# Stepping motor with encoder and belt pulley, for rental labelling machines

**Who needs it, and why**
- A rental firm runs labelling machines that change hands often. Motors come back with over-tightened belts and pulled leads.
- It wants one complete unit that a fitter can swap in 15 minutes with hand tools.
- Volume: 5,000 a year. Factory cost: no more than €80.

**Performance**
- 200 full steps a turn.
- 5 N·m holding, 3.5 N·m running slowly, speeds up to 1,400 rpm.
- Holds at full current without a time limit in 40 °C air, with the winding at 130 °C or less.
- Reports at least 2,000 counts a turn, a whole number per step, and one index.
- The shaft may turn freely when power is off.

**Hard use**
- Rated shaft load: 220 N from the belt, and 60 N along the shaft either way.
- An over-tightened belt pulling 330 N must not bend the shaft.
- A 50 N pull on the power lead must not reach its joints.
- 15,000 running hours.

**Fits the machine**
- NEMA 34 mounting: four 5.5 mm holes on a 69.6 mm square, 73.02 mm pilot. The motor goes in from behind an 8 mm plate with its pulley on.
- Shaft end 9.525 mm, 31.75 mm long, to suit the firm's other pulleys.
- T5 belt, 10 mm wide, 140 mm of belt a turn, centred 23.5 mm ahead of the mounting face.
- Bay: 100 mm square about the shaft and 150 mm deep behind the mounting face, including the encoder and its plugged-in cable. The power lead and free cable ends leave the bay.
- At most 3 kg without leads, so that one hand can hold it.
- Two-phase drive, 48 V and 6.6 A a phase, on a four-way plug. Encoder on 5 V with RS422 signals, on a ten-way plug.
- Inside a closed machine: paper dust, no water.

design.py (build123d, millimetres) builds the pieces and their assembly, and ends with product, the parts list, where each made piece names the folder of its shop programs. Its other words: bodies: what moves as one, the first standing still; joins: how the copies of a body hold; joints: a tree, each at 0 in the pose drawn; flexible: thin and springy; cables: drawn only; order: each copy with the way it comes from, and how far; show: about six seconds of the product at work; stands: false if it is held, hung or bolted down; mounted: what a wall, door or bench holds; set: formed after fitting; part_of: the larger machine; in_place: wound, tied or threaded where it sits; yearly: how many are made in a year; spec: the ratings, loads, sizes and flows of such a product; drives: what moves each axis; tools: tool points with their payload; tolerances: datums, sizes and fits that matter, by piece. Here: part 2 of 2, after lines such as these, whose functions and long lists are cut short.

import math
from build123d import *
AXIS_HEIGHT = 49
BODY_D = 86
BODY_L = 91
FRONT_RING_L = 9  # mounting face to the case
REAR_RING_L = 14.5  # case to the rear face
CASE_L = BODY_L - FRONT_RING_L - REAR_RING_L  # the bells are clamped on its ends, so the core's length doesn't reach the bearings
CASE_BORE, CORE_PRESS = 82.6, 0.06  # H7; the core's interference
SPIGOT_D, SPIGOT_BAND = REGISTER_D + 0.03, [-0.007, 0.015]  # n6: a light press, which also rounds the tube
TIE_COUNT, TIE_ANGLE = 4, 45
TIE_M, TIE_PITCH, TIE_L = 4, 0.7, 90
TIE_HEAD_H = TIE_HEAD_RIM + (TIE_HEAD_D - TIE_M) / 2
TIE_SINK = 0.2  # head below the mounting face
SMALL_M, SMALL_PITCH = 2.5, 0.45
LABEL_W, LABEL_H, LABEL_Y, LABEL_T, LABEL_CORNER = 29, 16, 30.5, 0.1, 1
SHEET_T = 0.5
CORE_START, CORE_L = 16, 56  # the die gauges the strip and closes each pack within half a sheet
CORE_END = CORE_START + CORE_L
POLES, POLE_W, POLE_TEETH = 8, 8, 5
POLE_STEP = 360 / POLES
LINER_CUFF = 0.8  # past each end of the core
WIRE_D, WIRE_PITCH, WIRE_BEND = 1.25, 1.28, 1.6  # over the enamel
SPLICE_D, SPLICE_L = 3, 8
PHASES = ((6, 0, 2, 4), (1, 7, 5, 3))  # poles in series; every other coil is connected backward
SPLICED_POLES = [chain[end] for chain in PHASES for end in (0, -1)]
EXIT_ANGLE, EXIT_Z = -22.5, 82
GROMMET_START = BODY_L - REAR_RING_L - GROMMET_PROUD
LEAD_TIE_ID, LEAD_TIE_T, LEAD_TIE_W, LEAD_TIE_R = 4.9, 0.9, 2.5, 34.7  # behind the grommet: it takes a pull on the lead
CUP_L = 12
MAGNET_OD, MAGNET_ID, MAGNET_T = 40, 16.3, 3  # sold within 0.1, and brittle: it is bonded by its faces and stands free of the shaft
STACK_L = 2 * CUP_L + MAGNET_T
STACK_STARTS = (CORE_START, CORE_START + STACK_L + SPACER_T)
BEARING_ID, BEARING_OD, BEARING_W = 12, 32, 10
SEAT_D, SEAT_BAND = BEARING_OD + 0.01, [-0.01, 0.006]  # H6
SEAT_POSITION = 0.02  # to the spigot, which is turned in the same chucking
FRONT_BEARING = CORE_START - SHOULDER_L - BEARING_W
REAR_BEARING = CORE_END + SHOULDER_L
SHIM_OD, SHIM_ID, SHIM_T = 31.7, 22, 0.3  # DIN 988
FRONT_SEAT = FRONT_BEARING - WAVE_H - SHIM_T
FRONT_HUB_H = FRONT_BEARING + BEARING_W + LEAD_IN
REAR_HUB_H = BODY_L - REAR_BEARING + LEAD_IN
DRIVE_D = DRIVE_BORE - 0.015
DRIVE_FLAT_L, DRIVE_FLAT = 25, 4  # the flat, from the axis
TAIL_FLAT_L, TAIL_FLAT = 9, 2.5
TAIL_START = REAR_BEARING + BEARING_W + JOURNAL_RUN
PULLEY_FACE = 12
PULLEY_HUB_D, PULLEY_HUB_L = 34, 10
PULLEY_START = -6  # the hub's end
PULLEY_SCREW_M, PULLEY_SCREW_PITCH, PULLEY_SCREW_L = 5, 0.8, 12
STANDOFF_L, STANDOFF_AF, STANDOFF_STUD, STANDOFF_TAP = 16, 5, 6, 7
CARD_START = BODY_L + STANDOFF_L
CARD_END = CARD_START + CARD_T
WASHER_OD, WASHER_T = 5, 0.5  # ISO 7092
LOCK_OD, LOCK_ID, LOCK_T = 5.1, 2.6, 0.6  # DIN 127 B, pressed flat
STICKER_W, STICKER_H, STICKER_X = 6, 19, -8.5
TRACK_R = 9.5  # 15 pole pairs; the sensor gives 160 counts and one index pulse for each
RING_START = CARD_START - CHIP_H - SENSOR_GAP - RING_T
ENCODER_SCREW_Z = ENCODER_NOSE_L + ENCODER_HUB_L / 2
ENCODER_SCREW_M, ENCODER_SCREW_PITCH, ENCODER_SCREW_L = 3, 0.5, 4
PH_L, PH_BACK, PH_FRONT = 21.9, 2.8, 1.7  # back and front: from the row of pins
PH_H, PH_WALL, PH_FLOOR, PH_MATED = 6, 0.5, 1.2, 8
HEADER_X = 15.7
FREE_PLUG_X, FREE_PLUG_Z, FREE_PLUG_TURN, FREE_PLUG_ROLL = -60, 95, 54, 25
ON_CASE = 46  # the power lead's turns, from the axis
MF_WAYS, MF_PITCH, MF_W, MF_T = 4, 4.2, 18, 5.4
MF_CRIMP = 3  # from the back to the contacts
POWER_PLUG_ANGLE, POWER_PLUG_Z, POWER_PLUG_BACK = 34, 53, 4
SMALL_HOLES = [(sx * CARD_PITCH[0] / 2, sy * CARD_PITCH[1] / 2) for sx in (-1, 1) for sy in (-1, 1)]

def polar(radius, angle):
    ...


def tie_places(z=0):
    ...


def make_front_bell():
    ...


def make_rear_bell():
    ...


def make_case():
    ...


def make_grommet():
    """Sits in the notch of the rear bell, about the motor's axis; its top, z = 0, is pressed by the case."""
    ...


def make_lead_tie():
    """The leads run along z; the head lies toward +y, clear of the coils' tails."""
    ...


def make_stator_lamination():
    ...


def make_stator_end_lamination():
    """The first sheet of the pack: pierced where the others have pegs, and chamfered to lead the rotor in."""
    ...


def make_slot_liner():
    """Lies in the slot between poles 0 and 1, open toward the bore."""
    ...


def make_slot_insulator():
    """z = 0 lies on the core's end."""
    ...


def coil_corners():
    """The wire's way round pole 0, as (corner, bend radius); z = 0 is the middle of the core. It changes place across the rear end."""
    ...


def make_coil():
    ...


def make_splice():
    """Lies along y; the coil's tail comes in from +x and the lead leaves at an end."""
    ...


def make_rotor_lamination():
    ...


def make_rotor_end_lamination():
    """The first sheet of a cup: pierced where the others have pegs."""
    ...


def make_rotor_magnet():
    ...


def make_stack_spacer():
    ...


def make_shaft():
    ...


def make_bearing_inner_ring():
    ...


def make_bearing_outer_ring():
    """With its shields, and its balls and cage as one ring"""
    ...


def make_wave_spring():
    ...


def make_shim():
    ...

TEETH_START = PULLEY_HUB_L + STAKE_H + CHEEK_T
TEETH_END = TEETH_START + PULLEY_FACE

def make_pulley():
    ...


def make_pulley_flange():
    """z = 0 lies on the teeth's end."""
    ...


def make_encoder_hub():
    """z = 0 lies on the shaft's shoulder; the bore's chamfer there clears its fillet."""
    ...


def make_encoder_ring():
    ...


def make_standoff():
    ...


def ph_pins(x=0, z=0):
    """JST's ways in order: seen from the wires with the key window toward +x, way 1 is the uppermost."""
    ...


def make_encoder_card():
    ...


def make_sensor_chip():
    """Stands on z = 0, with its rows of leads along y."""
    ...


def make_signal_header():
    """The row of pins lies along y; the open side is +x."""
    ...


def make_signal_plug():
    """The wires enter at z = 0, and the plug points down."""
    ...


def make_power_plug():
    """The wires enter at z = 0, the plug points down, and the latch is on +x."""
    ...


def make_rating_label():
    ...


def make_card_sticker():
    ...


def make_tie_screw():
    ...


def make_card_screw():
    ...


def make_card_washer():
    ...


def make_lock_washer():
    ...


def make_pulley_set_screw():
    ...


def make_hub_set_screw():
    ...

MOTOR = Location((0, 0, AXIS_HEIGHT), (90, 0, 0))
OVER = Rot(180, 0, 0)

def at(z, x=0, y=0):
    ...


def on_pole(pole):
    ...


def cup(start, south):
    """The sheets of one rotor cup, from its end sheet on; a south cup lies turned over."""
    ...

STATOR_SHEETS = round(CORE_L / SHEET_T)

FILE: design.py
CUP_SHEETS = round(CUP_L / SHEET_T)
CUPS = [(STACK_STARTS[0], False), (STACK_STARTS[0] + CUP_L + MAGNET_T, True), (STACK_STARTS[1], True), (STACK_STARTS[1] + CUP_L + MAGNET_T, False)]
START_TAIL, END_TAIL = coil_corners()[0][0], coil_corners()[-1][0]
PULLEY = at(PULLEY_START) * OVER
EXIT = Rot(0, 0, EXIT_ANGLE) * Pos(0, 0, EXIT_Z)
FREE_PLUG_Y = polar(PH_BACK, FREE_PLUG_ROLL)[0] + polar(PH_L / 2, FREE_PLUG_ROLL)[1] - AXIS_HEIGHT
FREE_PLUG = Location((FREE_PLUG_X, FREE_PLUG_Y, FREE_PLUG_Z), (0, FREE_PLUG_TURN, 90 + FREE_PLUG_ROLL))
POWER_PLUG = Rot(0, 0, POWER_PLUG_ANGLE) * Plane((ON_CASE, POWER_PLUG_BACK, POWER_PLUG_Z), x_dir=(1, 0, 0), z_dir=(0, 1, 0)).location


# ---------------------------------------------------------------- cables

LEAD_D, LEAD_SLEEVE_D = 2, 5.5  # AWG 18, 125 C
LEAD_COLOURS = ("black", "orange", "red", "yellow")  # A, /A, B, /B
LEAD_LAY = LEAD_D / 2  # of each lead from the middle of the four
LEAD_BEND = 3.5 * LEAD_D
LEAD_R, LEAD_RISE = 31, 2.9  # inside the rear bell the leads pass over the coils' tails
LINK_R, LINK_LEVELS = 25, ((2.2, 0.7, 0.7), (-0.8, 0.7, 2.2))  # the links of both phases together lie in three levels, measured from the tails
# The sleeved lead, wound twice round the case: angle, radius, z
LEAD_WAY = [(-38, 52.5, 79), (-58, 51.5, 68), (-80, 47, 58), (-110, ON_CASE, 54), (-145, ON_CASE, 55), (180, ON_CASE, 55), (135, ON_CASE, 50),
            (90, ON_CASE, 46), (50, ON_CASE, 41.5), (15, ON_CASE, 41), (-22, ON_CASE, 53), (-58, ON_CASE, 66), (-90, ON_CASE, 68), (-135, ON_CASE, 64),
            (180, ON_CASE, 61), (135, ON_CASE, 56), (90, ON_CASE, 52), (72, ON_CASE, 53), (55, ON_CASE, 53)]

SIGNAL_D, SHRINK_D, CORE_WIRE_D, CORE_LAY = 5.2, 6, 1.1, 1.65
SCREEN_SLEEVE_D = 2  # ends at the back of each plug
# The grey cable, hung in one loop over the upper standoffs: x, y, z
SIGNAL_WAY = [(30, 4, 114), (24, -1, 117), (12, -7, 124), (1, -16, 128), (-15, -28, 128), (-28, -37, 119), (-38, -35, 105), (-42, -14, 98),
              (-32, 13, 95), (-16, 23, 95), (3, 23.5, 98), (20, 15.5, 102), (31, -2, 107), (28, -14, 117), (14, -22, 124), (-3, -27, 124),
              (-26, -28, 119), (-38, -28, 116)]
SHRINK_SPANS, MARKER_SPAN = ((0, 1), (16, 17)), (8, 9)
# Way of the plugs: signal, colour
SIGNAL_WIRES = {10: ("A", "orange"), 9: ("/A", "white"), 8: ("B", "black"), 7: ("/B", "black"), 6: ("Z", "green"), 5: ("/Z", "white"),
                3: ("SCREEN", "black"), 2: ("+5V", "blue"), 1: ("GND", "white")}


def round_point(angle, radius, z):
    return Vector(*polar(radius, angle), z)


def way(points, start=None, end=None):
    """Points with the cable's direction at each."""
    points = [Vector(point) for point in points]
    chords = [b - a for a, b in zip(points, points[1:])]
    inner = [a.normalized() * b.length + b.normalized() * a.length for a, b in zip(chords, chords[1:])]
    return list(zip(points, [Vector(start or chords[0]), *inner, Vector(end or chords[-1])]))


def cable(d, finish, stations):
    turn = Rot(MOTOR.orientation)
    return {"d": d, "finish": finish, "through": [
        ["stator", [round(v, 2) for v in moved(MOTOR, point)], [round(v, 3) for v in moved(turn, along.normalized())]] for point, along in stations]}


def moved(place, point):
    return (place * Pos(point)).position


def along(place, direction):
    return moved(place, direction) - place.position


def coil_links():
    """Six links of winding wire: end to end, start to start and end to end in each phase."""
    links = []
    for phase, (chain, levels) in enumerate(zip(PHASES, LINK_LEVELS)):
        for k, (poles, level) in enumerate(zip(zip(chain, chain[1:]), levels)):
            places = [on_pole(pole) for pole in (poles[::-1] if phase else poles)]
            first, last = (moved(place, START_TAIL if k % 2 else END_TAIL) for place in places)
            angle = math.degrees(math.atan2(first.Y, first.X))
            over = [(round_point(angle + step, LINK_R, first.Z + level), round_point(angle + step + 90, 1, 0)) for step in (13, 45, 77)]
            links.append(cable(WIRE_D, "copper", [(first, along(places[0], (-1, 0, 0))), *over, (last, along(places[1], (1, 0, 0)))]))
    return links


def phase_leads():
    """Each lead runs from its splice over the coils, out through tie and grommet and along the sleeve to the plug."""
    sleeve = way([round_point(*row) for row in LEAD_WAY], (*polar(1, LEAD_WAY[0][0] - 90), -0.4))
    leads = [cable(LEAD_SLEEVE_D, "black rubber", sleeve)]
    for k, (pole, colour) in enumerate(zip(SPLICED_POLES, LEAD_COLOURS)):
        side, level = (-1, 1)[k // 2], (-1, 1)[k % 2]
        splice = on_pole(pole) * Pos(START_TAIL)
        start = moved(splice, (0, -side * SPLICE_L / 2, 0))
        turn = (side * (math.degrees(math.atan2(start.Y, start.X)) - EXIT_ANGLE)) % 360
        over = [(round_point(EXIT_ANGLE + side * angle, LEAD_R, start.Z + LEAD_RISE + level), round_point(EXIT_ANGLE + side * (angle - 90), 1, 0))
                for angle in range(round(turn) - 23 - 3 * level, 30, -30)]
        bend = []
        for angle, lift, slope in ((0, LEAD_RISE - 1, 0), (45, 1.2, -0.25), (90, 0, -0.1)):
            cos, sin = polar(1, angle)
            point = (LEAD_TIE_R - LEAD_BEND * cos, side * (LEAD_LAY + LEAD_BEND * (1 - sin)), level * LEAD_LAY + lift)
            bend.append((moved(EXIT, point), along(EXIT, (sin, -side * cos, slope))))
        inside = [(start, along(splice, (0, -side, 0))), *over, *bend]
        outside = [(moved(EXIT, (BODY_D / 2 + 1, side * LEAD_LAY, level * LEAD_LAY)), along(EXIT, (1, 0, 0)))]
        laid = [(point + Vector(point.X, point.Y).normalized() * side * LEAD_LAY + Vector(0, 0, level * LEAD_LAY), heading) for point, heading in sleeve]
        contact = (moved(POWER_PLUG, (0, -level * (1 + side / 2) * MF_PITCH, -MF_CRIMP)), along(POWER_PLUG, (0, 0, -1)))
        leads.append(cable(LEAD_D, f"{colour} plastic", inside + outside + laid + [contact]))
    return leads


def signal_cable():
    """The sheath with its sleeves, and the nine wires that run through it from plug to plug."""
    sheath = way(SIGNAL_WAY, (-0.6, -0.7, 0.25))
    runs = [cable(SIGNAL_D, "#c9c8b8 plastic", sheath), cable(SIGNAL_D + 0.2, "white plastic", sheath[MARKER_SPAN[0]:MARKER_SPAN[1] + 1])]
    runs += [cable(SHRINK_D, "black rubber", sheath[first:last + 1]) for first, last in SHRINK_SPANS]
    for k, (number, (signal, colour)) in enumerate(SIGNAL_WIRES.items()):
        y = ph_pins()[number - 1][1]
        lay = Vector(0, *polar(0 if signal == "SCREEN" else CORE_LAY, 200 - 40 * k))
        near = way([(HEADER_X, y, CARD_END + PH_MATED - 1), (20, 4 + 0.6 * y, 121), Vector(29, 10, 119) + lay, sheath[0][0] + lay], (0, 0, 1), sheath[0][1])
        far = (moved(FREE_PLUG, (0, y, -1)), along(FREE_PLUG, (0, 0, -1)))
        runs.append(cable(CORE_WIRE_D, f"{colour} plastic", near + [(point + lay, heading) for point, heading in sheath[1:]] + [far]))
        if signal == "SCREEN":
            runs.append(cable(SCREEN_SLEEVE_D, "black rubber", [(near[0][0] + near[0][1], near[0][1]), *near[1:]]))
            runs.append(cable(SCREEN_SLEEVE_D, "black rubber", [sheath[-1], (far[0] - far[1], far[1])]))
    return runs


if __name__ == "__main__":
    stator_lamination, rotor_lamination, coil = make_stator_lamination(), make_rotor_lamination(), make_coil()
    insulator, splice, magnet, flange = make_slot_insulator(), make_splice(), make_rotor_magnet(), make_pulley_flange()
    inner_ring, outer_ring, tie_screw = make_bearing_inner_ring(), make_bearing_outer_ring(), make_tie_screw()
    standoff, card_screw, card_washer, lock_washer = make_standoff(), make_card_screw(), make_card_washer(), make_lock_washer()
    pulley_screw, signal_plug, liner, rotor_end = make_pulley_set_screw(), make_signal_plug(), make_slot_liner(), make_rotor_end_lamination()
    assembly = Compound(children=[
        at(0) * make_front_bell(),  # Front bell-1
        at(BODY_L) * OVER * make_rear_bell(),  # Rear bell-1
        at(FRONT_RING_L) * make_case(),  # Case-1
        at(CORE_START) * make_stator_end_lamination(),  # Stator end lamination-1
        *[at(CORE_START + k * SHEET_T) * stator_lamination for k in range(1, STATOR_SHEETS)],  # Stator lamination
        *[at(CORE_START - LINER_CUFF) * Rot(0, 0, pole * POLE_STEP) * liner for pole in range(POLES)],  # Slot liner
        at(CORE_START) * OVER * insulator,  # Slot insulator-1
        at(CORE_END) * insulator,  # Slot insulator-2
        *[MOTOR * on_pole(pole) * coil for pole in range(POLES)],  # Coil
        *[MOTOR * on_pole(pole) * Pos(START_TAIL) * splice for pole in SPLICED_POLES],  # Splice
        at(GROMMET_START) * Rot(0, 0, EXIT_ANGLE) * make_grommet(),  # Grommet-1
        MOTOR * EXIT * Location((LEAD_TIE_R, 0, 0), (0, 90, 0)) * make_lead_tie(),  # Lead tie-1
        *[at(TIE_SINK) * place * OVER * tie_screw for place in tie_places().locations],  # Tie screw
        at(0) * make_shaft(),  # Shaft-1
        *[cup(start, south)[0] * rotor_end for start, south in CUPS],  # Rotor end lamination
        *[place * rotor_lamination for start, south in CUPS for place in cup(start, south)[1:]],  # Rotor lamination
        *[at(start + CUP_L) * magnet for start in STACK_STARTS],  # Rotor magnet
        at(CORE_START + STACK_L) * make_stack_spacer(),  # Stack spacer-1
        *[at(z) * inner_ring for z in (FRONT_BEARING, REAR_BEARING)],  # Bearing inner ring
        *[at(z) * outer_ring for z in (FRONT_BEARING, REAR_BEARING)],  # Bearing outer ring
        at(FRONT_SEAT + SHIM_T) * make_wave_spring(),  # Wave spring-1
        at(FRONT_SEAT) * make_shim(),  # Shim-1
        PULLEY * make_pulley(),  # Pulley-1
        PULLEY * Pos(0, 0, TEETH_START) * OVER * flange,  # Pulley flange-1
        PULLEY * Pos(0, 0, TEETH_END) * flange,  # Pulley flange-2
        PULLEY * Location((DRIVE_FLAT + PULLEY_SCREW_L, 0, PULLEY_HUB_L / 2), (0, 90, 0)) * pulley_screw,  # Pulley set screw-1
        PULLEY * Location((0, DRIVE_D / 2 + PULLEY_SCREW_L, PULLEY_HUB_L / 2), (-90, 0, 0)) * pulley_screw,  # Pulley set screw-2
        at(TAIL_START) * make_encoder_hub(),  # Encoder hub-1
        at(TAIL_START + ENCODER_SCREW_Z, TAIL_FLAT + ENCODER_SCREW_L) * Rot(0, 90, 0) * make_hub_set_screw(),  # Hub set screw-1
        at(RING_START) * make_encoder_ring(),  # Encoder ring-1
        *[at(BODY_L, x, y) * standoff for x, y in SMALL_HOLES],  # Standoff
        at(CARD_START) * make_encoder_card(),  # Encoder card-1
        at(CARD_START, -TRACK_R) * OVER * make_sensor_chip(),  # Sensor chip-1
        at(CARD_END, HEADER_X) * make_signal_header(),  # Signal header-1
        *[at(CARD_END, x, y) * card_washer for x, y in SMALL_HOLES],  # Card washer
        *[at(CARD_END + WASHER_T, x, y) * lock_washer for x, y in SMALL_HOLES],  # Lock washer
        *[at(CARD_END + WASHER_T + LOCK_T, x, y) * card_screw for x, y in SMALL_HOLES],  # Card screw
        at(CARD_END + PH_MATED, HEADER_X) * signal_plug,  # Signal plug-1
        MOTOR * FREE_PLUG * signal_plug,  # Signal plug-2
        MOTOR * POWER_PLUG * make_power_plug(),  # Power plug-1
        at(BODY_L, 0, LABEL_Y) * make_rating_label(),  # Rating label-1
        at(CARD_END, STICKER_X) * make_card_sticker(),  # Card sticker-1
    ])

FRONT, REAR = [0, 1, 0], [0, -1, 0]


def copies(name, count):
    return [f"{name}-{k + 1}" for k in range(count)]


def put(names, side, travel):
    return {"put": [names] if isinstance(names, str) else names, "from": side, "travel": travel}


def thread(male, d, pitch, start, end):
    return {"male": male, "d": d, "pitch": pitch, "from": [0, 0, start], "to": [0, 0, end]}


def pack(name, sheets, side):
    """Its sheets are pressed into each other under the die's last station, and leave it as one part."""
    return {"group": name, "steps": [{"put": [sheets[0]]}, *[put(sheet, side, 2) for sheet in sheets[1:]]]}


def bell_fits(shoulder, hub_top):
    """A bell seats on its shoulder, is centred by its spigot, and centres its bearing."""
    spigot = [0, SPIGOT_D / 2, shoulder + 2]
    return {"datums": [[0, (SPIGOT_D + BODY_D) / 4, shoulder], spigot], "features": [
        {"at": spigot, "size": SPIGOT_BAND}, {"at": [0, SEAT_D / 2, hub_top - BEARING_W / 2], "size": SEAT_BAND, "position": SEAT_POSITION}]}


STATOR_STACK = ["Stator end lamination-1", *copies("Stator lamination", STATOR_SHEETS - 1)]
SHEETS = copies("Rotor lamination", len(CUPS) * (CUP_SHEETS - 1))
CUP_PACKS = [[end, *SHEETS[k * (CUP_SHEETS - 1):(k + 1) * (CUP_SHEETS - 1)]] for k, end in enumerate(copies("Rotor end lamination", len(CUPS)))]
BETWEEN_CUPS = ["Rotor magnet-1", "Stack spacer-1", "Rotor magnet-2"]
CUP_FACES = [(sheets[-1], sheets[0]) if south else (sheets[0], sheets[-1]) for sheets, (_, south) in zip(CUP_PACKS, CUPS)]  # front, rear
LINERS = copies("Slot liner", POLES)
COILS = copies("Coil", POLES)

product = {
    "name": "NEMA 34 hybrid stepper motor with encoder card and pulley",
    "yearly": 5000,
    "part_of": "labelling machine",
    "stands": False,
    "mounted": ["Front bell-1"],
    "pieces": {
        "Front bell": {"folder": "front_bell", "material": "aluminium A380", "finish": "aluminium"},
        "Rear bell": {"folder": "rear_bell", "material": "aluminium A380", "finish": "aluminium"},
        "Case": {"folder": "case", "material": "mild steel S235", "finish": "black paint"},
        "Stator lamination": {"folder": "stator_lamination", "material": "electrical steel M400-50A", "finish": "steel"},
        "Stator end lamination": {"folder": "stator_end_lamination", "material": "electrical steel M400-50A", "finish": "steel"},
        "Slot liner": {"folder": "slot_liner", "material": "PET", "finish": "white plastic"},
        "Slot insulator": {"folder": "slot_insulator", "material": "PA6-GF30", "finish": "#e6dfc8 plastic"},
        "Coil": {"bought": "enamelled copper winding wire 1.18 mm, class F, 3.9 m from the spool", "material": "copper", "finish": "copper", "grams": 38},
        "Splice": {"bought": "solder splice in glass-fibre sleeve 3 x 8, 10 A", "material": "glass fibre", "finish": "#d9c98a plastic", "grams": 0.2},  # a hand-soldered joint under bought sleeving
        "Grommet": {"folder": "grommet", "material": "rubber EPDM", "finish": "black rubber"},
        "Lead tie": {"bought": "cable tie 2.5 mm, heat-stabilised, cut short", "material": "PA66", "finish": "black plastic", "grams": 0.1},
        "Tie screw": {"bought": "countersunk cross-recess screw DIN 965 M4 x 90, zinc plated", "material": "steel", "finish": "zinc steel", "grams": 7.3,
                      "threads": [thread(True, TIE_M, TIE_PITCH, -TIE_HEAD_H, -TIE_L)]},
        "Shaft": {"folder": "shaft", "material": "stainless steel 303", "finish": "stainless steel"},
        "Rotor lamination": {"folder": "rotor_lamination", "material": "electrical steel M400-50A", "finish": "steel"},
        "Rotor end lamination": {"folder": "rotor_end_lamination", "material": "electrical steel M400-50A", "finish": "steel"},
        "Rotor magnet": {"bought": "ring magnet 40 x 16.3 x 3, oriented along, supplied unmagnetised, neodymium N38SH, 150 C", "material": "neodymium magnet", "finish": "nickel", "grams": 23.6},
        "Stack spacer": {"folder": "stack_spacer", "material": "aluminium 5052-H32", "finish": "aluminium"},
        "Bearing inner ring": {"bought": "BEARING 6201"},
        "Bearing outer ring": {"bought": "BEARING 6201"},
        "Wave spring": {"bought": "wave spring with gap for bearing 6201, 31.6 x 24.8 x 0.4, 3.8 mm free, 90 N at 2 mm", "material": "spring steel", "finish": "blackened steel", "grams": 0.9, "flexible": True},
        "Shim": {"bought": "shim ring 22 x 32 x 0.3, steel, DIN 988", "material": "steel", "finish": "bright steel", "grams": 1},
        "Pulley": {"folder": "pulley", "material": "aluminium 6061-T6", "finish": "aluminium", "set": True},
        "Pulley flange": {"folder": "pulley_flange", "material": "steel DC01", "finish": "zinc steel"},
        "Pulley set screw": {"bought": "ISO4026 M5x12"},
        "Encoder hub": {"folder": "encoder_hub", "material": "aluminium 6061-T6", "finish": "black anodised aluminium"},
        "Hub set screw": {"bought": "ISO4026 M3x4"},
        "Encoder ring": {"bought": "two-track encoder ring magnet 22 x 9 x 1.5, 30 poles and one reference pole on its face, bonded ferrite", "material": "ferrite magnet", "finish": "dark grey plastic", "grams": 1.7},
        "Standoff": {"bought": "male-female hexagon standoff M2.5 x 16 + 6, 5 across flats, nickel-plated brass", "material": "brass", "finish": "nickel", "grams": 2.9,
                     "threads": [thread(True, SMALL_M, SMALL_PITCH, -1.5 * SMALL_PITCH, -STANDOFF_STUD), thread(False, SMALL_M, SMALL_PITCH, STANDOFF_L, STANDOFF_L - STANDOFF_TAP)]},
        "Encoder card": {"folder": "encoder_card", "material": "FR4", "finish": "green"},
        "Sensor chip": {"bought": "AS5304A Hall encoder chip, push-pull outputs, TSSOP-20, 5 V 30 mA", "material": "epoxy", "finish": "black plastic", "grams": 0.1},
        "Signal header": {"bought": "JST B10B-PH-K header, 10 ways, 2 mm pitch, 2 A", "material": "PA66", "finish": "white plastic", "grams": 0.5},
        "Card washer": {"bought": "small washer ISO 7092 M2.5, 2.7 x 5 x 0.5", "material": "stainless steel", "finish": "stainless steel", "grams": 0.06},
        "Lock washer": {"bought": "spring lock washer M2.5, DIN 127 B, 2.6 x 5.1 x 0.6", "material": "stainless steel", "finish": "stainless steel", "grams": 0.07},
        "Card screw": {"bought": "ISO4762 M2.5x8", "finish": "stainless steel"},
        "Signal plug": {"bought": "JST PHR-10 plug with crimp contacts, 10 ways, 2 A", "material": "PA66", "finish": "white plastic", "grams": 0.8},
        "Power plug": {"bought": "Mini-Fit plug with crimp contacts, 4 ways in one row, 4.2 mm pitch, 8 A on AWG 18", "material": "PA66", "finish": "white plastic", "grams": 2.5},
        "Rating label": {"folder": "rating_label", "material": "PET", "finish": "white plastic"},
        "Card sticker": {"folder": "card_sticker", "material": "PET", "finish": "white plastic"},
    },
    "bodies": {
        "stator": ["Front bell-1"],
        "rotor": ["Shaft-1", *SHEETS, *copies("Rotor end lamination", len(CUPS)), *BETWEEN_CUPS, *copies("Bearing inner ring", 2),
                  "Pulley-1", *copies("Pulley flange", 2), *copies("Pulley set screw", 2), "Encoder hub-1", "Hub set screw-1", "Encoder ring-1"],
    },
    "joins": [
        *[[a, b, "crimp"] for sheets in (STATOR_STACK, *CUP_PACKS) for a, b in zip(sheets, sheets[1:])],  # the interlocks, clinched in the die
        *[[sheet, "Case-1", "press"] for sheet in STATOR_STACK[CUP_SHEETS // 2::CUP_SHEETS]],  # the case grips the whole pack
        *[[sheets[CUP_SHEETS // 2], "Shaft-1", "press"] for sheets in CUP_PACKS],  # each cup is keyed, and tight over its length
        *[[part, face, "glue"] for part, before, after in zip(BETWEEN_CUPS, CUP_FACES, CUP_FACES[1:]) for face in (before[1], after[0])],
        ["Front bell-1", "Case-1", "press"], ["Rear bell-1", "Case-1", "press"],
        # Impregnating varnish
        ["Slot insulator-1", STATOR_STACK[0], "glue"], ["Slot insulator-2", STATOR_STACK[-1], "glue"], *[[liner, coil, "glue"] for liner, coil in zip(LINERS, COILS)],
        *[[coil, insulator, "tie"] for coil in COILS for insulator in copies("Slot insulator", 2)],  # wound round both, then varnished
        *[[f"Splice-{k + 1}", COILS[pole], "solder"] for k, pole in enumerate(SPLICED_POLES)],  # and laced to the coil ends
        *[[inner, "Shaft-1", "press"] for inner in copies("Bearing inner ring", 2)],
        *[["Pulley-1", flange, "stake"] for flange in copies("Pulley flange", 2)],
        ["Encoder ring-1", "Encoder hub-1", "glue"],
        ["Sensor chip-1", "Encoder card-1", "solder"], ["Signal header-1", "Encoder card-1", "solder"],
        ["Signal plug-1", "Signal header-1", "press"],  # held by its contacts and detents, and pulled off by hand
        # Medium-strength threadlocker, which a key undoes
        *[[screw, "Pulley-1", "glue"] for screw in copies("Pulley set screw", 2)], ["Hub set screw-1", "Encoder hub-1", "glue"],
        *[[screw, "Rear bell-1", "glue"] for screw in copies("Tie screw", TIE_COUNT) + copies("Standoff", 4)],
        ["Rating label-1", "Rear bell-1", "glue"], ["Card sticker-1", "Encoder card-1", "glue"],
    ],
    "tolerances": {
        "Front bell": bell_fits(FRONT_RING_L, FRONT_HUB_H),
        "Rear bell": bell_fits(REAR_RING_L, REAR_HUB_H),
        "Case": {"features": [{"at": [0, CASE_BORE / 2, CASE_L / 2], "size": "H7"}]},
    },
    "joints": [{"name": "shaft", "type": "hinge", "on": "stator", "moves": "rotor", "at": [0, 0, AXIS_HEIGHT], "axis": FRONT}],
    # 200 steps a turn; 5 N m holding with 6.6 A in both phases, 3.5 N m running at low speed, less up to 1,400 rpm.
    "drives": [{"joint": "shaft", "by": ["Stator lamination-1", "Rotor lamination-1"], "rated": 3.5, "peak": 5, "speed": 8400, "brake": False}],
    "tools": [{"on": "Pulley-1", "at": [0, -PULLEY_START + TEETH_START + PULLEY_FACE / 2, AXIS_HEIGHT], "payload_kg": 22}],
    # Motor rail: the machine's stepper drive, 48 V chopped to 6.6 A a phase, through the power plug (8 A) and four AWG 18 leads
    #   to the splices; phase A is coils 7, 1, 3 and 5, phase B coils 2, 8, 6 and 4, each 0.25 ohm. The machine's stop button cuts this rail.
    # Encoder rail: the machine's controller, 5 V 0.15 A, through ways 2 and 1 of the grey cable to the card; A and B (2,400 counts a turn)
    #   and the index (one a turn) come back through the line driver as RS422 pairs on ways 10 to 5. There is no brake or fan.
    # Fuses are in the drive and the controller. The flange earths the motor.
    # Holding at 6.6 A (6 A/mm2) loses 22 W cold and 30 W hot. In 40 C air the winding settles at 80 C on the machine's plate (1.5 K/W),
    #   and at 115 C with no heat sink at all (2.5 K/W): within class B's 80 K, the leads' 125 C and the 130 C of liners, caps and grommet.
    "cables": [*coil_links(), *phase_leads(), *signal_cable()],
    "order": [
        pack("core", STATOR_STACK, REAR),
        *[pack(f"cup {k + 1}", sheets, FRONT if south else REAR) for k, (sheets, (_, south)) in enumerate(zip(CUP_PACKS, CUPS))],
        # After the last of these steps the bore is honed; then, on a mandrel in it, the case's registers and ends are ground
        {"group": "stator", "steps": [
            {"put": ["@core"]}, put("Case-1", FRONT, 70), put(LINERS, REAR, 65),
            put("Slot insulator-1", FRONT, 15), put("Slot insulator-2", REAR, 15),
            *[{"put": [coil], "in_place": "wound"} for coil in COILS],
            *[put(f"Splice-{k + 1}", [polar(-1, pole * POLE_STEP)[0], 0, polar(-1, pole * POLE_STEP)[1]], 5) for k, pole in enumerate(SPLICED_POLES)]]},
        # The magnets are still dead. Before the bearings go on, the teeth are ground between the shaft's centres, and washed
        {"group": "rotor", "steps": [
            {"put": ["Shaft-1"]}, put("@cup 1", REAR, 95),
            *[put(name, REAR, 95) for k, part in enumerate(BETWEEN_CUPS) for name in (part, f"@cup {k + 2}")],
            put(["Bearing inner ring-1", "Bearing outer ring-1"], FRONT, 50),
            put(["Bearing inner ring-2", "Bearing outer ring-2"], REAR, 35)]},
        {"group": "pulley", "steps": [{"put": ["Pulley-1"]}, put("Pulley flange-1", REAR, 15), put("Pulley flange-2", FRONT, 10)]},
        {"group": "hub", "steps": [{"put": ["Encoder hub-1"]}, put("Encoder ring-1", REAR, 10)]},
        {"group": "card", "steps": [
            {"put": ["Encoder card-1"]}, put("Sensor chip-1", FRONT, 10), put("Signal header-1", REAR, 10), put("Card sticker-1", REAR, 10)]},
        {"group": "front", "steps": [{"put": ["Front bell-1"]}, put("Shim-1", REAR, 20), put("Wave spring-1", REAR, 20)]},
        {"put": ["Rear bell-1"]},
        put("Grommet-1", FRONT, 20), put("Lead tie-1", FRONT, 20),  # both sit on the stator's leads and come in with it
        put("@stator", FRONT, 20), put("@rotor", FRONT, 105), put("@front", FRONT, 55),
        put(copies("Tie screw", TIE_COUNT), FRONT, 95),  # then two opposed coils magnetise the closed motor, south poles toward the spacer
        put("@pulley", FRONT, 30), put("Pulley set screw-1", [1, 0, 0], 25), put("Pulley set screw-2", [0, 0, -1], 25),
        put("Rating label-1", REAR, 10),
        put("@hub", REAR, 25), put("Hub set screw-1", [1, 0, 0], 15),
        put(copies("Standoff", 4), REAR, 20), put("@card", REAR, 10),
        put(copies("Card washer", 4), REAR, 10), put(copies("Lock washer", 4), REAR, 10), put(copies("Card screw", 4), REAR, 15),
        put("Signal plug-1", REAR, 15), put("Signal plug-2", [0, 0, 1], 20), put("Power plug-1", [0, 0, 1], 30),
    ],
    "show": [*[{"move": {"shaft": 90 * k}, "seconds": 0.6} for k in range(1, 5)],
             {"move": {"shaft": 1080}, "seconds": 2, "steady": True}, {"move": {"shaft": 0}, "seconds": 2}],
    "spec": {
        "grams": 2700,
        "volts": 48,
        "mates": [["Front bell-1", "NEMA 34"]],
        "loads": [{"on": "Pulley-1", "newtons": 220, "way": [0, 0, -1]}, {"on": "Shaft-1", "newtons": 60, "way": REAR},
                  {"on": "Shaft-1", "newtons": 60, "way": FRONT}, {"joint": "shaft", "newton_metres": 5}],
    },
}
